Hello,

We run coding clubs for pupils of 14 and over and need a small 3D-printed robot on four wheels, driven over Wi-Fi, 100 a year. The pupils crash it, open it and carry it about. It must go together and come apart without screws, and stay in one piece when picked up by its top.

It is stored in a tray compartment of 125 x 120 mm, 65 mm deep, and should weigh no more than 350 g without modules. We want about 0.2 m/s, turning on the spot, and an hour of driving on a charge. It runs indoors, dry, up to 35 °C, and has to climb the 6 mm edge of our floor mats. A wheel must stand a sideways push of 20 N at its tread.

Some things are fixed. Our lessons use the NodeMCU board: 48.4 x 25.6 mm, two rows of 15 pins at 2.54 mm pitch, 22.86 mm apart. Its micro-USB socket must take a plug with a 10.6 x 8.5 mm grip while the robot is closed. The clubs own protected 16340 cells (3.7 V, 700 mAh, up to 17 mm across and 36.5 mm long) and charge them outside the robot, so changing cells must be quick.

Our modules hinge on at either end. They need four lugs 4.6 mm thick at 13.8 mm pitch, with 12 mm round noses, 6 mm holes and 16 index positions a turn. A module weighs up to 50 g, centred up to 40 mm beyond the hinge. Three module leads with 2.54 mm sockets must plug in with the robot closed, and find 3.3 V and 5 V, the latter at 0.5 A.

We can pay 120 euros each to make, tooling included. The maker is a small-series workshop that prints (rigid plastics only), turns, mills, cuts and bends sheet, and buys in casting, moulding in plastic and rubber, powder printing, plating and circuit boards.

Regards

The designer's answer:

**What the mat edge asks of the drive**

The robot turns on the spot, so the wheels need no steering if the two sides run at different speeds. The open question is how many wheels to drive. Two driven and two idle wheels would save two motors. On a 38 mm wheel, though, a 6 mm edge meets the tread 47° from the bottom (cos = 13/19). A driven pair pulling itself up alone needs a grip coefficient of tan 47° = 1.07, and I count on 0.8 for rubber. With all four driven and equally loaded, the other pair pushes and tan 23.5° = 0.43 is enough. All four are driven. The belly stands 9.6 mm off the floor and clears the edge.

**Cells between the motors set the wheelbase**

Driving takes about 4 W. One cell holds 2.6 Wh and would last 0.65 h. Two in series hold 5.2 Wh, give 1.3 h, and their 7.4 V suits 6 V motors.

N20 gearmotors, 12 x 10 x 24 mm, lie tail to tail across each end of the tub. The cells lie side by side between them. From the middle outwards that is a 17.5 mm bay, a 1.4 mm rib and 6.1 mm of half motor pocket: 25 mm, so a 50 mm wheelbase.

The worst wheel load comes at the 350 g limit with the heaviest module on one end. The hinge is 48.7 mm from the middle, so that axle carries 1.72 + 0.49 x (25 + 88.7)/50 = 2.8 N, or 1.4 N a wheel. Scrubbing round on the spot takes 0.8 x 1.4 N x 19 mm = 0.021 N m. The motor is rated at 0.025 N m and stalls at 0.13. At 100 rpm the tyre runs at 0.20 m/s.

**Keeping the sideways push out of the gearbox**

The cheapest wheel sits straight on the motor shaft. But 20 N at the tread makes 20 x 19 = 380 N mm, and the shaft is held by brass plates 0.7 mm thick and about 4 mm apart. Each would take some 90 N. The shaft is also only 10 mm long, while the middle of the tyre is 15.8 mm from the gearbox.

So each wheel gets an axle of its own on two ball bearings, an MR85 and an MR105, with centres 9.85 mm apart. They take 39 N each. They sit in a housing that reaches into the rim, so it adds little width. The motor's D-shaft enters the axle and passes on torque.

Beside the hub, where the axle carries the whole moment, it is a round 4.8 mm stub: 380/10.9 mm³ = 35 MPa. I don't trust the layer bond of an upright filament print with that. A turned metal axle would carry it, but needs a blind D-bore cut in a second operation, 400 times a year. Nylon powder printing (PA12) makes bore, collar and flat together and has no such weak layers. Its scatter is too wide for press fits, so bearings and hub are glued on.

**Wheel in three pieces**

A PETG star hub is bonded to the stub, with a flat for the drive and a groove that keys the epoxy. Its six points sit in seats in a PETG rim of 30.5 mm. The tyre is natural rubber, 38 x 21.6 mm. The workshop prints rigid plastics only, so it is moulded. This is the product's one moulding tool. Six studs on the rim drive it, and it stretches on without glue.

**Boards stacked, cells from below**

The controller plugs into a motor board of 57 x 48 mm, which carries a bridge for each motor, the 5 V converter, the module pins and the power switch. Side by side the two boards need 48 + 25.6 = 73.6 mm. The cover is 58.4 mm wide inside, so the robot would grow by 15 mm to 122 mm wide and leave less than 3 mm in the tray's 125. One behind the other, the controller has to lie across, with its USB cable over a wheel. Stacked, they reach 49.9 mm above the floor and set the height.

The stack lies over the cells. To change cells from above, the boards would have to lift away with five plugs' worth of leads. Instead the cells go in through the belly, behind a hatch that opens with a pinch. The plus contacts sit behind the end of the bay, by 0.6 mm when pressed and about 0.35 mm when free, where a reversed cell's flat end can't touch them.

**A cover with no leads**

Four magnet pairs hold the cover, with about 20 N in all as an estimate. Picked up by its top with two modules on, the robot pulls with 4.4 N. All leads stay on the chassis. Those of the motors and the battery rise through windows in the deck to keyed plugs, and slits of 0.85 mm in the motor retainers pinch the 1 mm motor leads so that a pull doesn't reach the solder tags.

The roof has a slot over three rows of seven pins, a notch for the USB plug and a hole for the latching power button. The button stands 1.7 mm proud when on and 3.5 mm when off.

**Snaps in place of screws**

The deck springs under two hooks of the tub, the motor board under two clips of the deck. Axle housings, retainers and hatch click into the tub. Each module mount slides down into the end wall and the deck shuts it in. These springs bend along their print layers, and those I have worked out strain by about 1%, so they are PETG. The cover doesn't flex. It is natural PLA, which lets the controller's lamp shine through and softens at about 55 °C.

**A hundred a year**

Eleven plastic designs are filament prints, because at this volume and price eleven injection moulds can't be paid back. Only the bearing seats are finished by machine: they are reamed in line. The plus contacts are laser-cut and bent from phosphor bronze. The FR4 motor board comes from a board supplier. Motors, bearings, magnets, cell springs, controller, power switch and connectors are bought.

**Assembly and service**

1. Magnets, contacts and cell springs go into the tub.
2. Each drive is built on the bench: bearings glued on the axle, axle pushed into the housing by the MR105's outer ring, which is bonded there, wheel bonded on, motor pushed in. It then clicks into the tub from above.
3. Retainers, mounts, deck and motor board follow from above. The plugs go in from both ends, then the controller and the cover from above.
4. Cells and hatch go in from below.

A worn tyre pulls off. To change a motor, the cover, boards, deck and retainer come off and the drive lifts out. Wheel, axle, bearings and housing are one spare part.

**Check against the brief**

- Size 125 x 120 x 65 mm: met, 109.4 x 107.2 x 55.3 mm with the button up.
- Mass 350 g: about 270 g estimated; to be weighed.
- 0.2 m/s: met by calculation, at the motor's nominal 100 rpm.
- Turning on the spot: met by calculation without modules, 0.8 x 0.66 N x 19 mm = 0.010 N m against the rated 0.025. At 350 g with a module on one end, 0.021 leaves little margin; to be tested.
- Controller, cells up to 17 x 36.5 mm and module lugs: met, built to the given sizes. Cells change without tools.
- 35 °C, dry: not shown yet. The boards may warm the PLA cover by less than 20 °C, and that rise has to be worked out before release.
- 6 mm edge: clearance met at 9.6 mm. Climbing is to be tested, above all with a heavy module leading, which takes load off the pushing wheels.
- One hour: met by calculation for driving, 1.3 h at 4 W. A module that draws 0.5 A at 5 V all the time cuts it to 5.2/6.5 = 0.8 h. The clubs' cells hold no more, so I ask the buyer whether a change of cells within the hour will do with such a module.
- Module of 50 g, 40 mm out: met for tipping, which starts at 270 x 25/63.7 = 106 g. Whether the index bumps hold its angle is to be tested.
- 20 N at the tread: 35 MPa in the axle, against a tensile strength of about 48 MPa for powder-printed PA12; glue joints and housing to be tested. The 20 N can also push outward, and then the MR105's seat alone holds the wheel. A press fit, 0.05 mm tight in PETG, could creep loose. So the outer ring slides in and is bonded by epoxy in a groove round the seat: 20 N on 38 mm² = 0.5 MPa. The bond is to be tested with that load.
- Picked up by the top: to be tested against the estimated 20 N.
- Crashes: not shown. The load on mounts, end walls and wheels in a bump at 0.2 m/s has to be worked out, then tested.
- No screws: met. USB and three module leads with the cover on: met, by a notch 11.4 mm wide and open at the top for the 10.6 mm grip, and a slot of 29 x 9.4 mm over 17.8 x 7.6 mm of sockets.
- 5 V at 0.5 A: met by calculation. The controller takes 0.4 W/5 V = 0.08 A, so a converter of 0.5 A would leave modules 0.42 A. Modules can also draw 0.2 A at 3.3 V through the controller. That makes 0.5 + 0.08 + 0.2 = 0.78 A, and the converter gives 1 A all the time. Its heat under the closed cover has to be tested.
- 120 euros: not costed. Filament prints, stock motors and a single moulding tool serve it, but parts, labour and tooling must be added up before release.

Weak spots, of which I accept the last two:

- The module pins have no key. A seven-way lead turned end for end swaps 3.3 V and 5 V, which can destroy a module. This stays open: pins and leads need a key, and I ask the buyer whether the clubs' leads can take one.
- There are no encoders, so the robot won't hold a straight line by itself.
- The roof is open in three places to dust and spills.

Release waits for the open sums and tests above, and for the buyer's answers on running time and the key.

design.py (build123d, millimetres) builds the pieces and their assembly, and ends with product, the parts list, where each made piece names the folder of its shop programs. Its other words: bodies: what moves as one, the first standing still; joins: how the copies of a body hold; joints: a tree, each at 0 in the pose drawn; holds_by: the pair that keeps a setting, or hand, or load; loose: taken away before the rest moves; flexible: thin and springy; followers: pushed along until they touch; rolls: how it runs on the floor; cables: drawn only; order: each copy with the way it comes from, and how far; show: about six seconds of the product at work; along: threaded on before the wire is fixed; yearly: how many are made in a year; spec: the ratings, loads, sizes and flows of such a product; drives: what moves each axis; tools: tool points with their payload. Part 1 of 2:

FILE: design.py
"""A screwless, printed four-wheel rover. +x is the rear, +y the right side."""

import math

from build123d import *


SIDES = (-1, 1)
UP = (Align.CENTER, Align.CENTER, Align.MIN)
DOWN = (Align.CENTER, Align.CENTER, Align.MAX)
PLAY = 0.1  # a side, where a printed piece is pushed into another
TIGHT = 0.05  # on the diameter, in a press fit in plastic
LEAD_IN = 0.4

# Axes
AXLE_X = 25
TYRE_R = 19
AXLE_Z = TYRE_R
WHEEL_Y = 53.6  # outer face
WHEEL_W = 21.6
WHEELS = [  # name, x, side, turn of the star, tyre turned over
    ("front left", -AXLE_X, -1, -4, False),
    ("front right", -AXLE_X, 1, 20, True),
    ("rear left", AXLE_X, -1, -6, True),
    ("rear right", AXLE_X, 1, 30, True),
]

# Tub
TUB_L, TUB_W, TUB_R = 78.6, 61.6, 6
TUB_Z, TUB_TOP = 9.6, 26
TUB_CHAMFER = 1
WALL = 2.4
RIB = 1.4
POCKET_LEAD = 0.3

# N20 gearmotor
MOTOR_W, MOTOR_H, MOTOR_L = 12, 10, 24
GEARBOX_L, GEAR_PLATE = 9, 0.7
MOTOR_Y = 27  # front face
PILOT_D, PILOT_L = 4, 0.7
TAIL_D, TAIL_L = 5, 1
TAG_X, TAG_L, TAG_H = 3.8, 1.6, 1.6
SHAFT_D, SHAFT_FLAT, SHAFT_L = 3, 2.5, 10

# Wheel bearings MR85 and MR105 (bore, outside, width) in the axle housing
JOURNAL_D = 5
SMALL_BEARING, LARGE_BEARING = (JOURNAL_D, 8, 2.5), (JOURNAL_D, 10, 4)
INNER_RING_D, ABUTMENT_D, HOUSING_BORE = 6.2, 7.1, 8.8
HOUSING_L, HOUSING_H, BOSS_D = 15, 14, 15
SMALL_SEAT, SMALL_STOP = 1.9, 1.7  # from the motor's face: the bearing, and the floor that it floats over
COLLAR_START, LARGE_SEAT = SMALL_SEAT + SMALL_BEARING[2], HOUSING_L - LARGE_BEARING[2]
SEAT_RELIEF = (0.1, 0.6)  # deep, high: where the reamer runs out
SEAT_GROOVE = (0.3, LARGE_SEAT + 1.4, LARGE_SEAT + 2.6)  # deep, from, to: holds the epoxy that bonds the MR105
TONGUE_W, TONGUE_T = 18.8, 1.6
NECK_W = 12
LATCH_T, LATCH_SLIT, LATCH_BARB = 1, 0.9, 0.7
LATCH_ROOT, LATCH_CATCH = -5, 4.8  # above the axis

# Axle
AXLE_START, FLAT_START = 1.4, 2.2  # from the motor's face
AXLE_BORE, AXLE_COLLAR = SHAFT_D + 0.1, 7.6
JOURNAL_GAP = 0.1  # on the diameter: glue fills it, and with it the scatter of the print
STUB_D, STUB_FLAT = 4.8, 4.2
STUB_GAP = 0.2  # on the diameter, in the hub: epoxy fills it
KEY_GROOVE = (0.3, 1.2, 2.4)  # deep, wide, from the stub's end
STUB_START, STUB_ROUND = HOUSING_L + 0.3, 2  # its flat begins well inside the hub
AXLE_LEAD = (0.2, 0.4)  # deep, long

# Motor retainer
RETAINER_T = 1.8
FINGER_T, FINGER_SLIT, FINGER_ROOT, FINGER_TIP = 1.6, 0.9, 7, 18
BARB, BARB_L, BARB_H = 0.4, 3, 1.2
PRY_NOTCH = (3.5, 6, 3.5)  # out, wide, deep

# Cells (16340) and their contacts
CELL_D, CELL_L, CELL_CAP = 16.5, 34.5, 1
LARGEST_CELL_D, LARGEST_CELL_L = 17, 36.5  # with a protection board
CELL_FLOOR = TUB_Z + 1.2
BAY_W = LARGEST_CELL_D + 0.5
CELL_X, CELL_Z = BAY_W / 2, CELL_FLOOR + CELL_D / 2
CONTACT_Y, CONTACT_SLOT = 20.9, 0.5  # back face
CONTACT_T, CONTACT_R = 0.2, 0.6
CONTACT_PLATE, CONTACT_LEAF_W, CONTACT_TOP = (10, 9.6), 6, TUB_TOP - 0.4
CONTACT_BACK, CONTACT_LEG, CONTACT_TIP = 10.6, 4.2, 2.7
CONTACT_FOLD, CONTACT_NOSE = 165, 65
CONTACT_FREE = 3  # degrees: the arch stands 0.25 higher until a cell presses its tip onto its back
CONTACT_REACH = 2 * (CONTACT_R + CONTACT_T) + CONTACT_LEG * math.sin(math.radians(CONTACT_FOLD))
CONTACT_TOOTH = (0.4, 5, 7)  # out, from, to
PLUS_RECESS = 0.6  # behind the bay's end, so that only a cell's button reaches it
PLUS_Y = CONTACT_Y - CONTACT_REACH
PLUS_WALL, MINUS_WALL = PLUS_Y - PLUS_RECESS, LARGEST_CELL_L - PLUS_Y + 0.9
SPRING_PLATE, SPRING_WIRE, SPRING_D, SPRING_TURNS = (12, 11, 0.3), 0.6, (8.4, 4.4), 4
SPRING_FREE, SPRING_FITTED = 9, CONTACT_Y + PLUS_Y - CELL_L - SPRING_PLATE[2]  # at 1.2 N/mm: 5 N on a cell of 34, 8 N on one of 36.5
CHANNEL_Y, CHANNEL_Z = 25.3, 15
MARK_Y, MARK = 26.2, (4.4, 1, 0.6)  # plus and minus: long, wide, deep

# Cell hatch
MOUTH_W, MOUTH_LAND = 45.6, 0.6
HATCH_PLAY = 0.2
HATCH_BEAM, HATCH_SLIT = (1.2, 38, 3.8), 1.4  # thick, long, high
HATCH_BARB, HATCH_BARB_L, HATCH_BARB_Y, HATCH_CATCH = 0.8, 3, 6.8, TUB_Z + 1.8
NAIL_NOTCH = (7, 9.6, 2.8)  # out, wide, deep

# Module mount
MOUNT_X, MOUNT_Z, MOUNT_H = TUB_L / 2 + PLAY, 19.6, 12
MOUNT_W, MOUNT_BASE, MOUNT_BLEND = 50, 4.6, 2
LUGS, LUG_T, LUG_PITCH, LUG_REACH, LUG_HOLE = 4, 4.6, 13.8, 9.3, 6
BUMPS, BUMP_RING, BUMP_D, BUMP_H = 16, 4.4, 1.2, 0.6
MOUNT_RIBS = [(4.2, 2.4), (15.3, 1.6)]  # y, width
MOUNT_HEAD = (3, 7.6)  # on each outer rib, behind the tub's wall

# Deck
DECK_L, DECK_W, DECK_T, DECK_EDGE = 78, 61.8, 3.6, 0.8
DECK_TOP = TUB_TOP + DECK_T
BEAM_Y, BEAM_T = 27.7, 1.2  # inner face; it springs under a hook of the tub
HOOK_L, HOOK_T, HOOK_CATCH, HOOK_HEAD = 6, 2, 0.5, 2
POST_D, PEG_D, POST_H = 5.6, 3, 3
CLIP_Y, CLIP_L, CLIP_ARM, CLIP_T, CLIP_CATCH, CLIP_HEAD = 6.5, 4, 13, 1.4, 0.6, 1.8  # hold the shield on its posts
POSTS = [(-25, 22), (24, 12), (-25, -15.5), (4, -15.5)]
BUTTON_POST = (20, 22.5)  # takes a push on the power button
DECK_WINDOW = ((19.5, 35.5), (-12, 4))  # for the motor leads

# Cover
COVER_L, COVER_W, COVER_R, COVER_TOP = 77, 62, 6.5, 51.8
COVER_BEVEL, COVER_BLEND, ROOF_BLEND = 3.6, 6, 1.5
COVER_WALL, ROOF = 1.8, 1.6
SKIRT_Z, SKIRT_FOOT = 19.6, 9
SKIRT_ROOT, SKIRT_KNEE = 28, 27.6
SKIRT_Y = COVER_W / 2 - COVER_WALL  # inner face
SKIRT_ROOM = 1.6  # behind it, so that the cover can be lifted by one side
LAMP_POCKET = ((-16.4, -8.1), (27, 19), 0.4)  # at, size, depth
GROOVES_Z, GROOVE_W, GROOVE_DEPTH = (23.2, 26.3, 29.4), 1.8, 0.6
GROOVES_L = (13, 19, 23)
SLOT_AT, SLOT_SIZE = (-14.7, 18.3), (29, 9.4)
NOTCH_X, NOTCH_Y, NOTCH_W, NOTCH_R, NOTCH_EDGE = 18.6, -8.1, 11.4, 3, 0.9
NOTCH_Z = 43.6
CHEEK_L = 8
MAGNET_X, MAGNET_Y = 34.5, 23.4
ROD_MAGNET, DISC_MAGNET = (5, 10), (6, 3)
MAGNET_GAP = 1  # the four pairs hold with about 20 N
ROD_Z = DECK_TOP - MAGNET_GAP - ROD_MAGNET[1]
COLUMN_D = 7.8

# Power button
BUTTON_AT, BUTTON_D, BUTTON_TOP = (11.5, 20), 7.8, 53.5
BUTTON_RISE, BUTTON_OVER = 1.8, 0.6  # from latched to off, and on to the end of its stroke
FLANGE_D, FLANGE_H, CAP_DROP = 13.6, 1.2, 1.2
COLLAR_BORE, COLLAR_WALL = FLANGE_D + 0.6, 1.2  # under the roof
KEEPER_HOLE, KEEPER_T, KEEPER_SPIGOT = 11.6, 0.8, 1
SWITCH_W, PLUNGER, PLUNGER_TOP = 8.5, (3, 2.4), 12.2
SWITCH_PINS = (2.5, 5.4)

# Tyre
TREAD_DEPTH, TREAD_PITCHES, TREAD_TURN, TREAD_CORNER, SHOULDER = 1.2, 18, 5, 0.4, 0.5
TREAD_BLOCKS = [  # corners: round the tyre, across it
    [(0.4, 3.5), (-3.9, 3.5), (-6.4, -0.6), (-2.1, -0.6)],
    [(1.1, 4.5), (-0.7, 7.3), (-2.2, 7.6), (-5, 6.8), (-4, 4.5)],
    [(6, 10.2), (2.5, 12), (1.3, 13.1), (-2.3, 13.9), (-3.1, 12.7), (0.3, 11.7), (0, 8.6), (1.3, 8.6)],
    [(3.6, 16.8), (1.9, 18), (-0.3, 17.9), (-1.9, 15.3), (1.9, 14.3)],
    [(2.8, 19), (-1.4, 19), (-2.8, 22.6), (1.4, 22.6)],
]
STRETCH = 0.4  # the bore is so much smaller than the rim

# Rim and star hub
RIM_D, RIM_LIP, RIM_BORE, DISH_DEPTH = 30.5, 0.8, 18.5, 6.4
RIM_BACK_LIP, BACK_DISH_DEPTH = 1.8, 8
STUD_W, STUD_H = 4, 0.9
SPOKES, SPOKE_R, SPOKE_TIP, VALLEY_R = 6, 13.5, 3.5, 7.8
SPOKE_STEP = [(9.6, 2.8), (9.3, 3.2)]  # radius, half width
SPOKE_HOLLOW = [(12.6, 1), (6.6, 2.3), (5.3, 1.5)]  # radius, half width
VALLEY_EYE = (5, 6.9, 1.6)  # from, to, width
COLLAR_Z = 1.6
HUB_L, HUB_STOP = 10.6, 3.2
RECESS_D, RECESS_DEPTH, EYE_D = 6, 2.6, 3
SHOULDER_Z = WHEEL_Y - MOTOR_Y - HOUSING_L - 2 * PLAY
AXLE_END = WHEEL_Y - MOTOR_Y - HUB_STOP

# Motor shield
SHIELD_L, SHIELD_W, SHIELD_T, SHIELD_R, SHIELD_Y = 57, 48, 1.6, 2, 1.5
SHIELD_Z = DECK_TOP + POST_H
SHIELD_TOP = SHIELD_Z + SHIELD_T
CAP_Z = SHIELD_TOP + PLUNGER_TOP
COLLAR_END = CAP_Z - CAP_DROP - KEEPER_SPIGOT
PITCH, PIN, TAIL, PIN_HOLE = 2.54, 0.64, 2.8, 1
HEADER_PINS, HEADER_X = 7, -13.6
HEADERS = [(HEADER_X - 2 * PITCH, 11.1), *((HEADER_X, 16.2 + k * PITCH) for k in range(3))]  # one for the bench, and three for modules under the slot
# JST sockets: pitch, width, height, length, pins to mouth, hole
PH, XH = (2, 5.9, 4.8, 7.6, 6.25, 0.75), (2.5, 7.4, 6.1, 11.5, 9.2, 1)
SOCKET_WALL, PLUG_GRIP, PLUG_OUT = 0.6, 4.8, 2
MOTOR_SOCKET_Y = {-1: -9, 1: -2}
BATTERY_SOCKET_Y = -16.9
LEAD_D, LEAD_BEND, LEAD_PINCH = 1, 3, 0.15
LEAD_Y = MOTOR_Y - MOTOR_L - TAG_L + LEAD_D / 2 + 0.2  # on a motor's tag
LANE_X = SHIELD_L / 2 + PLUG_OUT + LEAD_BEND + 0.3  # where the leads rise to their plugs

# NodeMCU controller
CONTROLLER_AT, CONTROLLER_SIZE = (-4.2, NOTCH_Y), (48.4, 25.6, 1.6)
ROW_PINS, ROW_GAP, STRIP_H, SPACER_H, PIN_L = 15, 9 * PITCH, 8.5, 2.5, 6
ROWS = [(CONTROLLER_AT[0], CONTROLLER_AT[1] + s * ROW_GAP / 2) for s in SIDES]

CORNERS = [(i * MAGNET_X, j * MAGNET_Y) for i in SIDES for j in SIDES]
MOTOR_SOCKETS = [Pos(math.copysign(SHIELD_L / 2, x), MOTOR_SOCKET_Y[side]) * Rot(0, 0, 180 * (x < 0)) for _, x, side, *_ in WHEELS]
BATTERY_SOCKET = Pos(SHIELD_L / 2, BATTERY_SOCKET_Y)


def level(z):
    return Plane.XY.offset(z)


def spin(*corners, mode=Mode.ADD):
    """Revolves an outline (radius, z) about Z in the part that is being built."""
    with BuildSketch(Plane.XZ, mode=Mode.PRIVATE) as outline:
        Polygon(*corners, align=None)
    return revolve(outline.sketch, Axis.Z, mode=mode)


def d_section(d, over_flat):
    with BuildSketch(mode=Mode.PRIVATE) as section:
        Circle(d / 2)
        with Locations((0, over_flat - d / 2)):
            Rectangle(d, d, align=(Align.CENTER, Align.MIN), mode=Mode.SUBTRACT)
    return section.sketch


def skirt_outline(grow=0.0):
    """The cover's side skirt, seen along Y."""
    with BuildSketch(mode=Mode.PRIVATE) as outline:
        root, foot = SKIRT_ROOT / 2 + grow, SKIRT_FOOT / 2 + grow
        Polygon((-foot, SKIRT_Z - grow), (foot, SKIRT_Z - grow), (root, SKIRT_KNEE - grow), (root, DECK_TOP), (-root, DECK_TOP), (-root, SKIRT_KNEE - grow), align=None)
        fillet(outline.vertices().group_by(Axis.Y)[0], 2)
    return outline.sketch


def pocket(length, width, floor):
    """A pocket down from the top of the tub, with a lead-in."""
    with BuildPart(mode=Mode.PRIVATE) as room:
        with BuildSketch(level(TUB_TOP - POCKET_LEAD)) as mouth:
            Rectangle(length, width)
        extrude(amount=POCKET_LEAD, taper=-45)
        extrude(mouth.sketch, amount=floor - TUB_TOP + POCKET_LEAD)
    return room.part


def mouth_outline(play=0.0):
    """The bays' mouth in the belly, seen along X. Its slopes lead the cells in and seat the hatch."""
    half, land = MOUTH_W / 2 - play, TUB_Z + MOUTH_LAND
    with BuildSketch(Plane.YZ, mode=Mode.PRIVATE) as outline:
        Polygon((-half, TUB_Z), (half, TUB_Z), (half, land), (PLUS_WALL - 1, land + half - PLUS_WALL + 1), (1 - PLUS_WALL, land + half - PLUS_WALL + 1), (-half, land), align=None)
    return outline.sketch


def hatch_barbs(play=0.0):
    """The hatch's four barbs; with play, their windows in the tub."""
    root, top = BAY_W - HATCH_PLAY, TUB_Z + HATCH_BEAM[2] + play
    with BuildPart(mode=Mode.PRIVATE) as barbs:
        with BuildSketch(*(Plane.XZ.offset(s * HATCH_BARB_Y) for s in SIDES)):
            Polygon((root, HATCH_CATCH), (root + HATCH_BARB + play, HATCH_CATCH), (root + HATCH_BARB + play, HATCH_CATCH + 0.5 + play), (root + play, top), (root, top), align=None)
            mirror(about=Plane.YZ)
        extrude(amount=HATCH_BARB_L / 2 + play, both=True)
    return barbs.part


def make_tub():
    end_wall = TUB_L / 2 - WALL
    pocket_w = MOTOR_W + 2 * PLAY
    pocket_z = AXLE_Z - MOTOR_H / 2 - PLAY
    mount_floor = MOUNT_Z - MOUNT_H / 2
    hook_y, hook_z = BEAM_Y - 2 * PLAY, DECK_TOP + PLAY
    stroke, line, depth = MARK
    with BuildPart() as tub:
        with BuildSketch(level(TUB_Z)):
            RectangleRounded(TUB_L, TUB_W, TUB_R)
        extrude(amount=TUB_TOP - TUB_Z)
        chamfer(tub.edges().group_by(Axis.Z)[0], TUB_CHAMFER)
        # recesses for the cover's skirts
        for side in SIDES:
            extrude(Plane.XZ.offset(side * (SKIRT_Y - SKIRT_ROOM)) * skirt_outline(3 * PLAY), amount=SKIRT_ROOM + WALL, dir=(0, -side, 0), mode=Mode.SUBTRACT)
        # bays for two 16340 cells, head to tail and open to the belly, each with a gate at both ends
        with BuildSketch(level(TUB_Z)):
            with PolarLocations(0, 2), Locations((CELL_X, -PLUS_WALL)):
                Rectangle(BAY_W, PLUS_WALL + MINUS_WALL, align=(Align.CENTER, Align.MIN))
            with PolarLocations(0, 2), Locations((CELL_X, 0)):
                Rectangle(CONTACT_LEAF_W + 0.8, CONTACT_Y, align=(Align.CENTER, Align.MAX))
                Rectangle(SPRING_D[0] + 1, CONTACT_Y, align=(Align.CENTER, Align.MIN))
        extrude(amount=TUB_TOP, mode=Mode.SUBTRACT)
        extrude(mouth_outline(), amount=BAY_W, both=True, mode=Mode.SUBTRACT)
        # windows for the hatch's barbs, and between them a notch for a fingernail
        add(hatch_barbs(HATCH_PLAY), mode=Mode.SUBTRACT)
        with BuildSketch(level(TUB_Z)):
            RectangleRounded(2 * (BAY_W + NAIL_NOTCH[0]), NAIL_NOTCH[1], 3)
        extrude(amount=NAIL_NOTCH[2], mode=Mode.SUBTRACT)
        # plus and minus at the ends of each bay
        with BuildSketch(level(TUB_Z)):
            with GridLocations(2 * CELL_X, 2 * MARK_Y, 2, 2):
                Rectangle(stroke, line)
            with PolarLocations(0, 2), Locations((CELL_X, -MARK_Y)):
                Rectangle(line, stroke)
        extrude(amount=depth, mode=Mode.SUBTRACT)
        # slots for the contacts' plates, and behind them a way for the leads
        for side, width, floor in ((-1, CONTACT_PLATE[0], CONTACT_TOP - CONTACT_PLATE[1]), (1, SPRING_PLATE[0], CELL_Z - SPRING_PLATE[1] / 2)):
            with PolarLocations(0, 2), Locations((CELL_X, side * (CONTACT_Y - CONTACT_SLOT / 2), floor)):
                Box(width + 2 * PLAY, CONTACT_SLOT, TUB_TOP, align=UP, mode=Mode.SUBTRACT)
        with BuildSketch(level(CHANNEL_Z)):
            with GridLocations(2 * CELL_X, 2 * CONTACT_Y + RIB, 2, 2):
                Rectangle(3 * LEAD_D, RIB)
            with GridLocations(0, CONTACT_Y + RIB + CHANNEL_Y, 1, 2):
                RectangleRounded(2 * CELL_X + 7, CHANNEL_Y - CONTACT_Y - RIB, 1)
        extrude(amount=TUB_TOP, mode=Mode.SUBTRACT)
        # pockets for N20 motors, tail to tail against a stop
        with GridLocations(2 * AXLE_X, 0, 2, 1):
            add(pocket(pocket_w, 2 * MOTOR_Y, pocket_z), mode=Mode.SUBTRACT)
        with BuildSketch(level(pocket_z)):
            with GridLocations(2 * AXLE_X, 0, 2, 1):
                Rectangle(3, 2 * (MOTOR_Y - MOTOR_L - TAIL_L - PLAY))
        extrude(amount=AXLE_Z + 2 - pocket_z)
        chamfer(tub.edges().filter_by(Axis.X).filter_by_position(Axis.Z, AXLE_Z + 1.9, AXLE_Z + 2.1).filter_by_position(Axis.Y, -3, 3), 2 * LEAD_IN)
        # windows for the retainers' barbs, and a notch to get a fingernail under each retainer
        with Locations((0, 0, AXLE_Z + MOTOR_H / 2 - PLAY)):
            with GridLocations(2 * AXLE_X, 2 * FINGER_TIP - BARB_L, 2, 2):
                Box(pocket_w + 2 * BARB, BARB_L + 0.6, BARB_H, align=UP, mode=Mode.SUBTRACT)
        with Locations(*((s * (AXLE_X + pocket_w / 2), 0, TUB_TOP) for s in SIDES)):
            Box(2 * PRY_NOTCH[0], *PRY_NOTCH[1:], align=DOWN, mode=Mode.SUBTRACT)
        # T-slots for the axle housings, with windows for their latches and a way to their tips
        with GridLocations(2 * AXLE_X, 2 * MOTOR_Y + TONGUE_T, 2, 2):
            add(pocket(TONGUE_W + 2 * PLAY, TONGUE_T + 2 * PLAY, AXLE_Z - HOUSING_H / 2), mode=Mode.SUBTRACT)
            with Locations((0, 0, AXLE_Z + LATCH_CATCH + 2 * PLAY)):
                Box(TONGUE_W + 2 * LATCH_BARB + 2 * PLAY, TONGUE_T + 2 * PLAY, 2.4, align=DOWN, mode=Mode.SUBTRACT)
            with Locations((0, 0, TUB_TOP)):
                Box(TONGUE_W + 3.2, TONGUE_T + 2 * PLAY, 0.8, align=DOWN, mode=Mode.SUBTRACT)
        with GridLocations(2 * AXLE_X, TUB_W, 2, 2):
            add(pocket(NECK_W + 2 * PLAY, TUB_W - 2 * MOTOR_Y, AXLE_Z - HOUSING_H / 2), mode=Mode.SUBTRACT)
        # slots in the ends for the mounts' ribs, and pockets for their heads
        room = MOUNT_HEAD[0] + 4 * PLAY
        with GridLocations(2 * end_wall - room, 2 * MOUNT_RIBS[1][0], 2, 2):
            add(pocket(room, MOUNT_HEAD[1] + 4 * PLAY, mount_floor), mode=Mode.SUBTRACT)
        for y, width in MOUNT_RIBS:
            with GridLocations(TUB_L - WALL, 2 * y, 2, 2):
                add(pocket(WALL + 0.8, width + 3 * PLAY, mount_floor), mode=Mode.SUBTRACT)
        # seats for the rod magnets
        with Locations(*((x, y, TUB_TOP) for x, y in CORNERS)):
            CounterSinkHole(ROD_MAGNET[0] / 2 + PLAY, ROD_MAGNET[0] / 2 + LEAD_IN, TUB_TOP - ROD_Z, 90)
        # a hook on each side holds the deck down
        with BuildSketch(Plane.YZ):
            Polygon((hook_y - HOOK_T, TUB_TOP), (hook_y, TUB_TOP), (hook_y, hook_z), (BEAM_Y + HOOK_CATCH, hook_z), (BEAM_Y + HOOK_CATCH, hook_z + 0.4),
                    (hook_y - 0.2, hook_z + HOOK_HEAD), (hook_y - HOOK_T, hook_z + HOOK_HEAD), align=None)
            mirror(about=Plane.YZ)
        extrude(amount=HOOK_L / 2, both=True)
    return tub.part


def make_hatch():
    """Shuts the cells in from below. A pinch on its two beams draws the barbs back"""
    edge = BAY_W - HATCH_PLAY
    thick, long, high = HATCH_BEAM
    with BuildPart() as hatch:
        with BuildSketch(level(TUB_Z)):
            RectangleRounded(2 * edge, MOUTH_W - 2 * HATCH_PLAY, 0.8)
        extrude(amount=WALL)
        with BuildSketch(level(TUB_Z)):
            with GridLocations(2 * edge - thick, 0, 2, 1):
                Rectangle(thick, long + 4)
        extrude(amount=high)
        extrude(mouth_outline(HATCH_PLAY), amount=BAY_W, both=True, mode=Mode.INTERSECT)
        with BuildSketch(level(TUB_Z)):
            with GridLocations(2 * (edge - thick) - HATCH_SLIT, 0, 2, 1):
                SlotOverall(long, HATCH_SLIT, rotation=90)
        extrude(amount=high, mode=Mode.SUBTRACT)
        add(hatch_barbs())
        # a cradle for each cell
        with Locations(*((s * CELL_X, 0, CELL_FLOOR + LARGEST_CELL_D / 2) for s in SIDES)):
            Cylinder(LARGEST_CELL_D / 2, 2 * MINUS_WALL, rotation=(90, 0, 0), mode=Mode.SUBTRACT)
    return hatch.part


def make_deck():
    """It clips onto the tub, carries the boards, and shuts in motors, mounts and contacts."""
    beam_l, window_y = SKIRT_ROOT + 4 * PLAY, CONTACT_Y + 0.4
    (x0, x1), (y0, y1) = DECK_WINDOW
    with BuildPart() as deck:
        with BuildSketch(level(TUB_TOP)):
            RectangleRounded(DECK_L, DECK_W, TUB_R)
        extrude(amount=DECK_T)
        chamfer(deck.edges().group_by(Axis.Z)[0], 0.6)
        fillet(deck.edges().group_by(Axis.Z)[-1], DECK_EDGE)
        # a notch for each skirt, and behind it a free beam that a fingernail draws out from under the tub's hook
        with BuildSketch(level(TUB_TOP)):
            with GridLocations(0, BEAM_Y + BEAM_T + DECK_W, 1, 2):
                Rectangle(beam_l, DECK_W - BEAM_Y - BEAM_T)
            with GridLocations(0, window_y + BEAM_Y, 1, 2):
                RectangleRounded(beam_l + 1, BEAM_Y - window_y, 1)
            # windows for the motor leads
            with Locations(*((s * (x0 + x1) / 2, (y0 + y1) / 2) for s in SIDES)):
                RectangleRounded(x1 - x0, y1 - y0, 2)
            # the rod magnets are its dowels
            with Locations(*CORNERS):
                Circle(ROD_MAGNET[0] / 2 + 3 * PLAY)
        extrude(amount=DECK_T, mode=Mode.SUBTRACT)
        chamfer(deck.edges().filter_by(GeomType.CIRCLE).filter_by(lambda e: e.is_closed).group_by(Axis.Z)[0], LEAD_IN)
        # grooves that keep the cells in their bay
        with BuildSketch(Plane.XZ):
            with Locations(*((s * CELL_X, TUB_TOP) for s in SIDES)):
                Trapezoid(11.4, CELL_FLOOR + LARGEST_CELL_D + 0.3 - TUB_TOP, 45, align=(Align.CENTER, Align.MIN))
        extrude(amount=MINUS_WALL, both=True, mode=Mode.SUBTRACT)
        # posts with pegs for the shield
        with Locations(*((x, y, DECK_TOP) for x, y in POSTS)):
            Cylinder(POST_D / 2, POST_H, align=UP)
            Cylinder(PEG_D / 2 - PLAY, POST_H + SHIELD_T + 0.8, align=UP)
        chamfer(deck.edges().group_by(Axis.Z)[-1], LEAD_IN)
        with Locations((*BUTTON_POST, DECK_TOP)):
            Cylinder(POST_D / 2, POST_H, align=UP)
        # a clip at each end of the shield, on an arm that bends in the plane of the deck
        edge, catch = SHIELD_L / 2 + PLAY, SHIELD_TOP + 2 * PLAY
        with Locations(*((s * (edge + CLIP_T / 2), CLIP_Y, DECK_TOP) for s in SIDES)):
            Box(CLIP_T, CLIP_ARM + 3, POST_H, align=(Align.CENTER, Align.MIN, Align.MIN))
        with BuildSketch(level(TUB_TOP)):
            with Locations((edge + CLIP_T / 2, CLIP_Y)):
                with Locations((0, -1)):
                    Rectangle(CLIP_T + 2, CLIP_ARM + 1, align=(Align.CENTER, Align.MIN))
                Rectangle(CLIP_T, CLIP_ARM, align=(Align.CENTER, Align.MIN), mode=Mode.SUBTRACT)
            mirror(about=Plane.YZ)
        extrude(amount=DECK_T, mode=Mode.SUBTRACT)
        with BuildSketch(Plane.XZ.offset(-CLIP_Y)):
            Polygon((edge, DECK_TOP), (edge + CLIP_T, DECK_TOP), (edge + CLIP_T, catch + CLIP_HEAD), (edge + 0.2, catch + CLIP_HEAD),
                    (edge - CLIP_CATCH, catch + 0.4), (edge - CLIP_CATCH, catch), (edge, catch), align=None)
            mirror(about=Plane.YZ)
        extrude(amount=CLIP_L, dir=(0, 1, 0))
    return deck.part


def make_cover():
    ceiling = COVER_TOP - ROOF
    bore = COLLAR_BORE / 2
    with BuildPart() as cover:
        with BuildSketch(level(DECK_TOP)):
            RectangleRounded(COVER_L, COVER_W, COVER_R)
        extrude(amount=COVER_TOP - DECK_TOP)
        chamfer(cover.edges().group_by(Axis.Z)[-1], COVER_BEVEL)
        fillet(cover.edges().filter_by_position(Axis.Z, COVER_TOP - COVER_BEVEL - 0.1, COVER_TOP - COVER_BEVEL + 0.1), COVER_BLEND)
        fillet(cover.edges().group_by(Axis.Z)[-1], ROOF_BLEND)
        skin = cover.part.shell()
        with BuildPart(mode=Mode.SUBTRACT) as room:
            with BuildSketch(level(DECK_TOP)):
                RectangleRounded(COVER_L - 2 * COVER_WALL, COVER_W - 2 * COVER_WALL, COVER_R - COVER_WALL)
            extrude(amount=ceiling - DECK_TOP)
            chamfer(room.edges().group_by(Axis.Z)[-1], COVER_BEVEL - 0.6)
            # the collar's bore runs through the bevel, so that the button cap can rise to the ceiling
            with Locations((*BUTTON_AT, ceiling)):
                Cylinder(bore, COVER_BEVEL, align=DOWN)
            # corner columns for the disc magnets
            with BuildSketch(level(DECK_TOP)):
                with GridLocations(2 * MAGNET_X + COLUMN_D, 2 * MAGNET_Y + COLUMN_D, 2, 2):
                    RectangleRounded(2 * COLUMN_D, 2 * COLUMN_D, COLUMN_D / 2)
            extrude(amount=ceiling - DECK_TOP, mode=Mode.SUBTRACT)
            # cheeks beside the USB notch
            with Locations((COVER_L / 2, NOTCH_Y, NOTCH_Z)):
                Box(2 * CHEEK_L, NOTCH_W + 2 * ROOF, ceiling - NOTCH_Z, align=UP, mode=Mode.SUBTRACT)
        # the roof is thinner over the radio module and its lamp
        with Locations((*LAMP_POCKET[0], ceiling)):
            Box(*LAMP_POCKET[1], LAMP_POCKET[2], align=UP, mode=Mode.SUBTRACT)
        with Locations(*(Plane((x, y, DECK_TOP), z_dir=(0, 0, -1)) for x, y in CORNERS)):
            CounterSinkHole(DISC_MAGNET[0] / 2 + PLAY, DISC_MAGNET[0] / 2 + 0.3, DISC_MAGNET[1], 90)
        # a skirt between the wheels on each side, with three grooves
        for side in SIDES:
            flank = Plane((0, side * COVER_W / 2, 0), x_dir=(-side, 0, 0), z_dir=(0, side, 0))
            extrude(flank * skirt_outline(), amount=COVER_WALL, dir=(0, -side, 0))
            with BuildSketch(flank):
                for z, length in zip(GROOVES_Z, GROOVES_L):
                    with Locations((0, z)):
                        SlotOverall(length, GROOVE_W)
            extrude(amount=-GROOVE_DEPTH, taper=40, mode=Mode.SUBTRACT)
        # a collar guides the button cap's flange and takes its keeper
        with BuildPart(mode=Mode.PRIVATE) as collar:
            spin((bore, ceiling), (bore, COLLAR_END + 0.3), (bore + 0.3, COLLAR_END), (bore + COLLAR_WALL, COLLAR_END), (bore + COLLAR_WALL, ceiling))
        with Locations(BUTTON_AT):
            add(collar.part)
        # header slot and button hole
        with BuildSketch(level(COVER_TOP)):
            with Locations(SLOT_AT):
                RectangleRounded(*SLOT_SIZE, 0.6)
            with Locations(BUTTON_AT):
                Circle(BUTTON_D / 2 + 0.3)
        extrude(amount=-ROOF, mode=Mode.SUBTRACT)
        chamfer(cover.faces().sort_by(Axis.Z)[-1].inner_wires().sort_by(Axis.X)[0].edges(), LEAD_IN)
        # notch for a micro-USB plug, whose overmould is 10.6 x 8.5 at most
        with BuildPart(mode=Mode.SUBTRACT) as notch:
            with Locations((NOTCH_X, NOTCH_Y, NOTCH_Z)):
                Box(COVER_L / 2, NOTCH_W, COVER_TOP, align=(Align.MIN, Align.CENTER, Align.MIN))
            fillet(notch.edges().filter_by(Axis.Z).group_by(Axis.X)[0], NOTCH_R)
            fillet(notch.edges().group_by(Axis.Z)[0], 1)
        chamfer([e for e in cover.edges(Select.LAST) if abs(e.center().Y - NOTCH_Y) < NOTCH_W / 2 + 0.01 and skin.distance_to(e.center()) < 0.01], NOTCH_EDGE)
    return cover.part


def make_button():
    """z = 0 at its flat underside, which stands on the switch's plunger at any turn."""
    with BuildPart() as button:
        Cylinder(BUTTON_D / 2, BUTTON_TOP - CAP_Z, align=UP)
        chamfer(button.edges().group_by(Axis.Z)[-1], 0.3)
        # the flange keeps it between roof and keeper
        Cylinder(FLANGE_D / 2, FLANGE_H, align=UP)
    return button.part


def make_keeper():
    """A ring in the cover's collar, so that the button cap comes away with the cover"""
    hole, spigot, edge = KEEPER_HOLE / 2, COLLAR_BORE / 2 - PLAY, COLLAR_BORE / 2 + COLLAR_WALL
    with BuildPart() as keeper:
        spin((hole, -KEEPER_T), (edge, -KEEPER_T), (edge, 0), (spigot, 0), (spigot, KEEPER_SPIGOT - 0.3), (spigot - 0.3, KEEPER_SPIGOT), (hole, KEEPER_SPIGOT))
    return keeper.part


def make_mount():
    """x = 0 at its back, z = 0 on the hinge's axis."""
    r, comb = MOUNT_H / 2, (LUGS - 1) * LUG_PITCH + LUG_T
    lug_faces = [((k - (LUGS - 1) / 2) * LUG_PITCH + s * LUG_T / 2, s) for k in range(LUGS) for s in SIDES]
    with BuildPart() as mount:
        with BuildSketch(level(-r)) as plan:
            Polygon((0, -MOUNT_W / 2), (0.6, -MOUNT_W / 2), (MOUNT_BASE, -comb / 2), (MOUNT_BASE, comb / 2), (0.6, MOUNT_W / 2), (0, MOUNT_W / 2), align=None)
            with Locations((MOUNT_BASE, 0)):
                with GridLocations(0, LUG_PITCH, 1, LUGS):
                    Rectangle(LUG_REACH + r - MOUNT_BASE, LUG_T, align=(Align.MIN, Align.CENTER))
            fillet(plan.vertices().filter_by(lambda v: abs(v.X - MOUNT_BASE) < 0.01 and abs(v.Y) < comb / 2 - 1), 0.8)
            fillet(plan.vertices().filter_by(lambda v: 0 < v.X < LUG_REACH and abs(v.Y) > comb / 2 - 1), MOUNT_BLEND)
            # four ribs pass through the tub's wall
            behind = WALL + 2 * PLAY
            for y, width in MOUNT_RIBS:
                with GridLocations(0, 2 * y, 1, 2):
                    Rectangle(behind, width, align=(Align.MAX, Align.CENTER))
            with Locations((-behind, 0)), GridLocations(0, 2 * MOUNT_RIBS[1][0], 1, 2):
                Rectangle(*MOUNT_HEAD, align=(Align.MAX, Align.CENTER))
        extrude(amount=MOUNT_H)
        # round noses, with a 45 degree run-out toward the bed
        with BuildSketch(Plane.XZ):
            with Locations((LUG_REACH, 0)):
                Circle(r)
                Rectangle(2 * LUG_REACH, MOUNT_H, align=(Align.MAX, Align.CENTER))
                Polygon((0, 0), (0, -r), (r * math.tan(math.radians(22.5)), -r), (r / math.sqrt(2), -r / math.sqrt(2)), align=None)
        extrude(amount=MOUNT_W, both=True, mode=Mode.INTERSECT)
        with BuildSketch(Plane.XZ):
            with Locations((LUG_REACH, 0)):
                Circle(LUG_HOLE / 2)
        extrude(amount=MOUNT_W, both=True, mode=Mode.SUBTRACT)
        mouths = mount.edges().filter_by(GeomType.CIRCLE).filter_by(lambda e: e.is_closed).sort_by(Axis.Y)
        chamfer([mouths[0], mouths[-1]], LEAD_IN)
        # index rings on the faces inside the comb
        with Locations(*(Plane((LUG_REACH, y, 0), x_dir=(1, 0, 0), z_dir=(0, s, 0)) for y, s in lug_faces[1:-1])):
            with PolarLocations(BUMP_RING, BUMPS):
                Cone(BUMP_D / 2, BUMP_D / 5, BUMP_H, align=UP)
    return mount.part


def make_retainer():
    """Lies on the two motors of an axle; four fingers, ramped both ways, click into the pocket's walls"""
    with BuildPart() as retainer:
        with BuildSketch():
            RectangleRounded(MOTOR_W, 2 * (MOTOR_Y - 2 * PLAY), 0.8)
            # slits that pinch the four leads and keep a pull off the solder tags
            with GridLocations(MOTOR_W, 2 * LEAD_Y, 2, 2):
                SlotOverall(MOTOR_W - 2 * TAG_X + LEAD_D, LEAD_D - LEAD_PINCH, mode=Mode.SUBTRACT)
            with GridLocations(0, FINGER_ROOT + FINGER_TIP + 2, 1, 2):
                RectangleRounded(4.4, FINGER_TIP - FINGER_ROOT, 1.5, mode=Mode.SUBTRACT)
            with GridLocations(MOTOR_W - 2 * FINGER_T - FINGER_SLIT, FINGER_ROOT + FINGER_TIP, 2, 2):
                SlotOverall(FINGER_TIP - FINGER_ROOT + FINGER_SLIT, FINGER_SLIT, rotation=90, mode=Mode.SUBTRACT)
            with GridLocations(MOTOR_W - FINGER_T - FINGER_SLIT, 2 * FINGER_TIP + FINGER_SLIT, 2, 2):
                Rectangle(FINGER_T + FINGER_SLIT, FINGER_SLIT, mode=Mode.SUBTRACT)
        extrude(amount=RETAINER_T)
        edge = MOTOR_W / 2
        with BuildSketch(*(Plane.XZ.offset(s * (FINGER_TIP - BARB_L / 2)) for s in SIDES)):
            Polygon((edge, 0), (edge + BARB, BARB_H / 2 - 0.1), (edge + BARB, BARB_H / 2 + 0.1), (edge, BARB_H), align=None)
            mirror(about=Plane.YZ)
        extrude(amount=BARB_L / 2, both=True)
    return retainer.part


def relief(radius, z):
    deep, high = SEAT_RELIEF
    return (radius + deep, z), (radius + deep, z + high - deep), (radius, z + high)


def make_axle_housing():
    """z = 0 on the motor's face, y is up. The axle goes in from outside with both bearings on it"""
    small, large = SMALL_BEARING[1] / 2, LARGE_BEARING[1] / 2
    groove, start, end = SEAT_GROOVE
    flange, neck, edge, top = TUB_W / 2 - MOTOR_Y, NECK_W / 2 - PLAY, TONGUE_W / 2, HOUSING_H / 2
    with BuildPart() as housing:
        # the tongue, with a latch at each end that bends along the layers
        with BuildSketch():
            Polygon((0, -top), (edge - LEAD_IN, -top), (edge, LEAD_IN - top), (edge, LATCH_CATCH - 1.8), (edge + LATCH_BARB, LATCH_CATCH - 0.4), (edge + LATCH_BARB, LATCH_CATCH),
                    (edge, LATCH_CATCH), (edge, top - 1), (edge - LEAD_IN, top), (0, top), align=None)
            with Locations((edge - LATCH_T - LATCH_SLIT / 2, top)):
                SlotCenterToCenter(2 * (top - LATCH_ROOT), LATCH_SLIT, rotation=90, mode=Mode.SUBTRACT)
            mirror(about=Plane.YZ)
        extrude(amount=TONGUE_T)
        Box(NECK_W, HOUSING_H, flange, align=UP)
        # the boss swells once it is clear of tub, deck and cover
        spin((0, flange), (neck, flange), (neck, flange + 0.5), (BOSS_D / 2, flange + 0.5 + BOSS_D / 2 - neck), (BOSS_D / 2, HOUSING_L), (0, HOUSING_L))
        chamfer(housing.edges().group_by(Axis.Z)[-1], LEAD_IN)
        # both bearings slide in their seats (H7); the MR105 is bonded into its own, the MR85 stays free
        spin((0, 0), (ABUTMENT_D / 2, 0), (ABUTMENT_D / 2, SMALL_STOP), *relief(small, SMALL_STOP), (small, COLLAR_START + 0.4), (HOUSING_BORE / 2, COLLAR_START + 1.2),
             (HOUSING_BORE / 2, LARGE_SEAT), *relief(large, LARGE_SEAT), (large, start), (large + groove, start + groove), (large + groove, end - groove), (large, end), (large, HOUSING_L - LEAD_IN), (large + LEAD_IN, HOUSING_L), (0, HOUSING_L), mode=Mode.SUBTRACT)
    return housing.part


def key_groove(radius):
    """Round the stub, to key the epoxy that holds the wheel on"""
    deep, wide, from_end = KEY_GROOVE
    start, end = AXLE_END - from_end - wide / 2, AXLE_END - from_end + wide / 2
    return (radius, start), (radius - deep, start + deep), (radius - deep, end - deep), (radius, end)


def make_axle():
    """z = 0 on the motor's face. Each bearing slides on up to the collar, and is glued there"""
    shoulder, collar, journal, stub = INNER_RING_D / 2, AXLE_COLLAR / 2, (JOURNAL_D - JOURNAL_GAP) / 2, STUB_D / 2
    deep, long = AXLE_LEAD
    with BuildPart() as axle:
        spin((0, AXLE_START), (journal - deep / 2, AXLE_START), (journal, AXLE_START + long), (journal, COLLAR_START), (shoulder, COLLAR_START), (collar, COLLAR_START + collar - shoulder),
             (collar, LARGE_SEAT - collar + shoulder), (shoulder, LARGE_SEAT), (journal, LARGE_SEAT), (journal, STUB_START - long), (stub, STUB_START),
             *key_groove(stub), (stub, AXLE_END), (0, AXLE_END))
        # the flat that drives the hub
        with Locations((0, STUB_FLAT - stub, STUB_START + STUB_ROUND)):
            Box(STUB_D, STUB_D, AXLE_END, align=(Align.CENTER, Align.MIN, Align.MIN), mode=Mode.SUBTRACT)
        chamfer(axle.edges().group_by(Axis.Z)[-1], LEAD_IN)
        # bore for the N20's 3 mm D-shaft, on 7.8 mm of its flat
        extrude(d_section(AXLE_BORE, SHAFT_FLAT + AXLE_BORE - SHAFT_D), amount=SHAFT_L + 0.5, mode=Mode.SUBTRACT)
        spin((0, 0), (AXLE_BORE / 2 + deep / 2, AXLE_START), (AXLE_BORE / 2, AXLE_START + long), (0, FLAT_START + AXLE_BORE / 2 - 1), mode=Mode.SUBTRACT)
    return axle.part


def star_outline(grow=0.0):
    half = math.radians(180 / SPOKES)
    flank = [(SPOKE_R, SPOKE_TIP / 2), *SPOKE_STEP, (VALLEY_R * math.cos(half), VALLEY_R * math.sin(half))]
    with BuildSketch(mode=Mode.PRIVATE) as star:
        with PolarLocations(0, SPOKES):
            Polygon(*flank, (0, 0), *((r, -w) for r, w in reversed(flank)), align=None)
        fillet(star.vertices().filter_by(lambda v: math.hypot(v.X, v.Y) > SPOKE_R), 0.5)
        fillet(star.vertices().filter_by(lambda v: abs(math.hypot(v.X, v.Y) - VALLEY_R) < 0.01), 0.8)
        if grow:
            offset(amount=grow)
    return star.sketch


def make_hub():
    """z = 0 at the wheel's outer face."""
    collar, bore = RIM_BORE / 2 - PLAY, (STUB_D + STUB_GAP) / 2
    round_z = SHOULDER_Z - STUB_ROUND - 0.4
    eye0, eye1, eye_w = VALLEY_EYE
    with BuildPart() as hub:
        extrude(star_outline(), amount=HUB_L)
        spin((0, COLLAR_Z), (VALLEY_R, COLLAR_Z), (collar, COLLAR_Z + collar - VALLEY_R), (collar, HUB_L - LEAD_IN), (collar - LEAD_IN, HUB_L), (0, HUB_L))
        with BuildSketch() as hollows:
            with PolarLocations(0, SPOKES):
                Polygon(*SPOKE_HOLLOW, *((r, -w) for r, w in reversed(SPOKE_HOLLOW)), align=None)
            with PolarLocations(0, SPOKES, start_angle=180 / SPOKES):
                Polygon((eye0, 0), (eye1, -eye_w / 2), (eye1, eye_w / 2), align=None)
            fillet(hollows.vertices(), 0.3)
        extrude(amount=HUB_L, mode=Mode.SUBTRACT)
        # boss that faces the large bearing's inner ring
        spin((0, HUB_L), (INNER_RING_D / 2 + SHOULDER_Z - HUB_L, HUB_L), (INNER_RING_D / 2 + 0.2, SHOULDER_Z), (0, SHOULDER_Z))
        # the recess in the face, and behind it the D-seat for the axle
        with BuildPart(mode=Mode.SUBTRACT):
            spin((0, 0), (RECESS_D / 2, 0), (EYE_D / 2, RECESS_DEPTH), (EYE_D / 2, HUB_STOP), (bore, HUB_STOP), (bore, SHOULDER_Z - 0.3), (bore + 0.3, SHOULDER_Z), (0, SHOULDER_Z))
            with Locations((0, STUB_FLAT + STUB_GAP - bore, HUB_STOP)):
                Box(STUB_D, STUB_D, round_z - HUB_STOP, align=(Align.CENTER, Align.MIN, Align.MIN), mode=Mode.SUBTRACT)
    return hub.part


def studs(radius, grow=0.0):
    """Diamond studs round the middle of the rim, which drive a tyre or a track."""
    with BuildPart(mode=Mode.PRIVATE) as ring:
        sunk = 0.4
        with BuildSketch(Plane.YZ.offset(radius - sunk)):
            with Locations((0, WHEEL_W / 2)):
                RegularPolygon((STUD_W / 2 + sunk + grow) * math.sqrt(2), 4)
        stud = extrude(amount=STUD_H + sunk + grow, taper=50)
        with PolarLocations(0, SPOKES):
            add(stud)
    return ring.part


def make_rim():
    r, bore = RIM_D / 2, RIM_BORE / 2
    with BuildPart() as rim:
        spin((r - RIM_LIP, 0), (r, 0), (r, WHEEL_W - LEAD_IN), (r - LEAD_IN, WHEEL_W), (r - RIM_BACK_LIP, WHEEL_W),
             (bore, WHEEL_W - BACK_DISH_DEPTH), (bore, DISH_DEPTH))
        # seats for the six points of the star
        extrude(star_outline(1.5 * PLAY), amount=HUB_L, mode=Mode.SUBTRACT)
        add(studs(r))
    return rim.part

def make_tyre():
    """Moulded, since the shop prints no elastomer"""
    bore, base = (RIM_D - STRETCH) / 2, TYRE_R - TREAD_DEPTH
    with BuildPart(mode=Mode.PRIVATE) as pitch:
        for corners in TREAD_BLOCKS:
            middle = sum(s for s, _ in corners) / len(corners)
            with BuildSketch(Plane.YZ.rotated((0, 0, TREAD_TURN + math.degrees(middle / TYRE_R))).offset(base - 1)) as block:
                Polygon(*((s - middle, z) for s, z in corners), align=None)
                fillet(block.vertices(), TREAD_CORNER)
            extrude(amount=TREAD_DEPTH + 2)
        spin((base - 0.2, 0), (TYRE_R - SHOULDER, 0), (TYRE_R, SHOULDER), (TYRE_R, WHEEL_W - SHOULDER), (TYRE_R - SHOULDER, WHEEL_W), (base - 0.2, WHEEL_W), mode=Mode.INTERSECT)
    with BuildPart() as tyre:
        spin((bore, LEAD_IN), (bore + LEAD_IN, 0), (base, 0), (base, WHEEL_W), (bore + LEAD_IN, WHEEL_W), (bore, WHEEL_W - LEAD_IN))
        add(studs(RIM_D / 2, PLAY / 2), mode=Mode.SUBTRACT)
        with PolarLocations(0, TREAD_PITCHES):
            add(pitch.part)
    return tyre.part


def make_contact():
    """Plus contact: its back lies on y = 0, and the arch toward -y has its tip on the back. It goes into its slot fold first"""
    middle, edge = CONTACT_R + CONTACT_T / 2, CONTACT_PLATE[0] / 2
    out, low, high = CONTACT_TOOTH
    with BuildPart() as contact:
        with BuildSketch(Plane.YZ):
            with BuildLine():
                back = Line((-CONTACT_T / 2, 0), (-CONTACT_T / 2, CONTACT_BACK))
                fold = JernArc(back @ 1, back % 1, middle, CONTACT_FOLD)
                leg = Line(fold @ 1, fold @ 1 + (fold % 1) * CONTACT_LEG)
                nose = JernArc(leg @ 1, leg % 1, middle, CONTACT_NOSE)
                Line(nose @ 1, nose @ 1 + (nose % 1) * CONTACT_TIP)
            trace(line_width=CONTACT_T)
        extrude(amount=CONTACT_LEAF_W / 2, both=True)
        # the plate, with a tooth at each edge that bites into its slot
        with BuildSketch(Plane.XZ):
            Polygon((0, 0), (edge, 0), (edge, low), (edge + out, low), (edge, high), (edge, CONTACT_PLATE[1]), (0, CONTACT_PLATE[1]), align=None)
            mirror(about=Plane.YZ)
        extrude(amount=CONTACT_T)
    return contact.part


def row(count):
    return GridLocations(PITCH, 0, count, 1)


def socket_pins(size):
    return [(-size[4], s * size[0] / 2) for s in SIDES]


def make_shield():
    """The bare board"""
    with BuildPart() as shield:
        with BuildSketch():
            with Locations((0, SHIELD_Y)):
                RectangleRounded(SHIELD_L, SHIELD_W, SHIELD_R)
            with Locations(*POSTS):
                Circle(PEG_D / 2, mode=Mode.SUBTRACT)
            for places, count in ((ROWS, ROW_PINS), (HEADERS, HEADER_PINS)):
                with Locations(*places), row(count):
                    Circle(PIN_HOLE / 2, mode=Mode.SUBTRACT)
            with Locations(BUTTON_AT), GridLocations(*SWITCH_PINS, 3, 2):
                Circle(PIN_HOLE / 2, mode=Mode.SUBTRACT)
            for places, size in ((MOTOR_SOCKETS, PH), ([BATTERY_SOCKET], XH)):
                with Locations(*places), Locations(*socket_pins(size)):
                    Circle(size[5] / 2, mode=Mode.SUBTRACT)
        extrude(amount=SHIELD_T)
    return shield.part


# Bought parts, to their outer sizes


def make_motor():
    """N20: z = 0 on the gearbox's face, the shaft points to +z."""
    with BuildPart() as motor:
        for z in (0, (GEAR_PLATE - GEARBOX_L) / 2, GEAR_PLATE - GEARBOX_L):
            with BuildSketch(level(z)):
                RectangleRounded(MOTOR_W, MOTOR_H, 0.6)
            extrude(amount=-GEAR_PLATE)
        with Locations((4.6, 3.6), (-4.6, -3.6)):
            Cylinder(1.1, GEARBOX_L, align=DOWN)
        for x, y, z, d in ((-3.2, 2, -1.2, 5), (3.2, -2, -2.4, 5), (-3.2, 2, -5.4, 5), (3.2, -2, -6.6, 5)):
            with Locations((x, y, z)):
                Cylinder(d / 2, 0.8, align=DOWN)
            with Locations((x, y)):
                Cylinder(0.9, GEARBOX_L, align=DOWN)
        with BuildSketch(level(-GEARBOX_L)):
            Circle(MOTOR_W / 2)
            Rectangle(MOTOR_W + 1, MOTOR_H, mode=Mode.INTERSECT)
        extrude(amount=GEARBOX_L - MOTOR_L)
        with Locations((0, 0, -MOTOR_L)):
            Cylinder(TAIL_D / 2, TAIL_L, align=DOWN)
            with GridLocations(2 * TAG_X, 0, 2, 1):
                Box(0.4, TAG_H, TAG_L, align=DOWN)
            # the plus beside the tag that takes the red lead
            with Locations((TAG_X, 2.4)), PolarLocations(0, 2, angular_range=180):
                Box(1.6, 0.4, 0.2, align=UP, mode=Mode.SUBTRACT)
        Cylinder(PILOT_D / 2, PILOT_L, align=UP)
        Cylinder(SHAFT_D / 2 + 0.02, GEARBOX_L - GEAR_PLATE, mode=Mode.SUBTRACT)
    return motor.part


def make_motor_shaft():
    with BuildPart() as shaft:
        with Locations((0, 0, SHAFT_L)):
            Cylinder(SHAFT_D / 2, SHAFT_L + (GEARBOX_L - GEAR_PLATE) / 2, align=DOWN)
        chamfer(shaft.edges().group_by(Axis.Z)[-1], 0.2)
        with Locations((0, SHAFT_FLAT - SHAFT_D / 2, PILOT_L + 0.2)):
            Box(SHAFT_D, SHAFT_D, SHAFT_L, align=(Align.CENTER, Align.MIN, Align.MIN), mode=Mode.SUBTRACT)
    return shaft.part


def make_ring(size, outer):
    bore, outside, width = size
    with BuildPart() as ring:
        Cylinder((outside if outer else INNER_RING_D) / 2, width, align=UP)
        Cylinder((INNER_RING_D + 0.1 if outer else bore) / 2, width, align=UP, mode=Mode.SUBTRACT)
        chamfer(ring.edges().filter_by(GeomType.CIRCLE).group_by(SortBy.RADIUS)[-1 if outer else 0], 0.15)
        if outer:
            with Locations((0, 0, 0), (0, 0, width)):
                Cylinder(outside / 2 - 0.5, 0.3, mode=Mode.SUBTRACT)
    return ring.part


def make_magnet(size):
    with BuildPart() as magnet:
        Cylinder(size[0] / 2, size[1], align=UP)
        chamfer(magnet.edges().filter_by(GeomType.CIRCLE), 0.2)
    return magnet.part


def make_cell():
    with BuildPart() as cell:
        with Locations((0, 0, -CELL_L / 2)):
            Cylinder(CELL_D / 2, CELL_L - CELL_CAP, align=UP)
            fillet(cell.edges().filter_by(GeomType.CIRCLE), 0.6)
            Cylinder(3, CELL_L, align=UP)
    return cell.part


def make_cell_spring():
    """Minus contact: a plate on z = 0 with a conical coil, as it sits against the cell."""
    width, height, thickness = SPRING_PLATE
    base, tip = ((d - SPRING_WIRE) / 2 for d in SPRING_D)
    rise = SPRING_FITTED - SPRING_WIRE + 0.4
    with BuildPart() as spring:
        with BuildLine():
            coil = Helix(rise / SPRING_TURNS, rise, base, center=(0, 0, thickness + SPRING_WIRE / 2 - 0.2), cone_angle=math.degrees(math.atan((tip - base) / rise)))
        with BuildSketch(Plane(coil @ 0, z_dir=coil % 0)):
            Circle(SPRING_WIRE / 2)
        sweep(is_frenet=True)
        Box(width, height, thickness, align=UP)
    return spring.part


def make_strip():
    with BuildPart() as strip:
        Box(ROW_PINS * PITCH, PITCH, STRIP_H, align=UP)
        with row(ROW_PINS):
            Cylinder(PIN_HOLE / 2 - 0.1, TAIL, align=DOWN)
        with Locations((0, 0, STRIP_H)), row(ROW_PINS):
            Box(PIN - TIGHT, PIN - TIGHT, PIN_L + 0.5, align=DOWN, mode=Mode.SUBTRACT)
    return strip.part


def make_header():
    with BuildPart() as header:
        Box(HEADER_PINS * PITCH, PITCH - 0.1, SPACER_H, align=UP)
        with Locations((0, 0, -TAIL)), row(HEADER_PINS):
            Box(PIN, PIN, TAIL + SPACER_H + PIN_L, align=UP)
    return header.part


def make_controller():
    """NodeMCU: z = 0 under its header spacers, the USB socket at +x."""
    length, width, thickness = CONTROLLER_SIZE
    top = SPACER_H + thickness
    with BuildPart() as controller:
        with BuildSketch(level(SPACER_H)):
            RectangleRounded(length, width, 2)
            with GridLocations(length - 5, width - 5, 2, 2):
                Circle(1.5, mode=Mode.SUBTRACT)
        extrude(amount=thickness)
        with GridLocations(0, ROW_GAP, 1, 2):
            Box(ROW_PINS * PITCH, PITCH, SPACER_H, align=UP)
            with Locations((0, 0, -PIN_L)), row(ROW_PINS):
                Box(PIN, PIN, PIN_L + top + 1, align=UP)
        # radio module, its can and its blue lamp, USB bridge, regulator, two keys, micro-USB socket
        for x, y, size in ((-12.2, 0, (24, 16, 0.8)), (-8.6, 0, (15, 12, 3.1)), (-19.4, 6.6, (1.6, 0.8, 1.4)), (12, 0, (5, 5, 0.9)), (4.6, -4, (3.5, 6.5, 1.6)),
                           (19, 6.4, (4, 3, 2)), (19, -6.4, (4, 3, 2)), (length / 2 - 2.4, 0, (5.6, 7.5, 2.7))):
            with Locations((x, y, top)):
                Box(*size, align=UP)
        with Locations((length / 2, 0, top + 1.35)):
            Box(8, 6.9, 1.9, mode=Mode.SUBTRACT)
    return controller.part


def make_switch():
    with BuildPart() as switch:
        Box(SWITCH_W, SWITCH_W, SWITCH_W, align=UP)
        with GridLocations(*SWITCH_PINS, 3, 2):
            Cylinder(PIN_HOLE / 2 - 0.1, TAIL, align=DOWN)
        with Locations((0, 0, 4 - BUTTON_OVER)):
            Box(5.1, 5.1, 1 + BUTTON_OVER + BUTTON_RISE, align=UP, mode=Mode.SUBTRACT)
            Box(PLUNGER[0] + 0.1, PLUNGER[1] + 0.1, SWITCH_W, align=UP, mode=Mode.SUBTRACT)
    return switch.part


def make_plunger():
    with BuildPart() as plunger:
        with Locations((0, 0, 4)):
            Box(5, 5, 1, align=UP)
            Box(*PLUNGER, PLUNGER_TOP - 4, align=UP)
    return plunger.part


def plug_body(size, grow=0.0):
    """The part of a JST plug that enters its socket, with its key."""
    _, width, height, *_ = size
    with BuildSketch(Plane.YZ, mode=Mode.PRIVATE) as section:
        with Locations((0, height / 2)):
            Rectangle(width - 2 * SOCKET_WALL + grow, height - 2 * SOCKET_WALL + grow)
        with Locations((0, height - SOCKET_WALL)):
            Rectangle(1.2 + grow, 2 * SOCKET_WALL)
    return section.sketch


def make_socket(size):
    """Side-entry JST socket: its mouth is at x = 0 and looks to +x."""
    _, width, height, length, _, hole = size
    with BuildPart() as socket:
        Box(length, width, height, align=(Align.MAX, Align.CENTER, Align.MIN))
        extrude(plug_body(size), amount=PLUG_GRIP, dir=(-1, 0, 0), mode=Mode.SUBTRACT)
        with Locations(*socket_pins(size)):
            Cylinder(hole / 2 - 0.1, TAIL, align=DOWN)
    return socket.part


def make_plug(size):
    _, width, height, *_ = size
    with BuildPart() as plug:
        extrude(plug_body(size, TIGHT), amount=PLUG_GRIP, dir=(-1, 0, 0))
        with Locations((0, 0, height / 2)):
            Box(PLUG_OUT, width, height - 0.6, align=(Align.MIN, Align.CENTER, Align.CENTER))
    return plug.part


def on_axle(x, side, y, outward=True):
    """A frame on a wheel's axis, y from the centre line."""
    return Plane((x, side * y, AXLE_Z), x_dir=(1, 0, 0), z_dir=(0, side if outward else -side, 0)).location


if __name__ == "__main__":
    wheel_at = [on_axle(x, side, WHEEL_Y, outward=False) * Rot(0, 0, turn) for _, x, side, turn, _ in WHEELS]
    motor_at = [on_axle(x, side, MOTOR_Y) * Rot(0, 0, 180 * (side > 0)) for _, x, side, *_ in WHEELS]
    shaft_at = [at * Pos(0, 0, WHEEL_Y - MOTOR_Y) * Rot(0, 180, 0) for at in wheel_at]
    turned_over = Pos(0, 0, WHEEL_W) * Rot(180, 0, 0)
    on_shield = Pos(0, 0, SHIELD_TOP)
    mount, housing, axle, retainer, contact = make_mount(), make_axle_housing(), make_axle(), make_retainer(), make_contact()
    hub, rim, tyre, motor, shaft, cell = make_hub(), make_rim(), make_tyre(), make_motor(), make_motor_shaft(), make_cell()
    small_outer, small_inner = make_ring(SMALL_BEARING, True), make_ring(SMALL_BEARING, False)
    large_outer, large_inner = make_ring(LARGE_BEARING, True), make_ring(LARGE_BEARING, False)
    rod, disc, strip, header = make_magnet(ROD_MAGNET), make_magnet(DISC_MAGNET), make_strip(), make_header()
    socket, plug, spring = make_socket(PH), make_plug(PH), make_cell_spring()
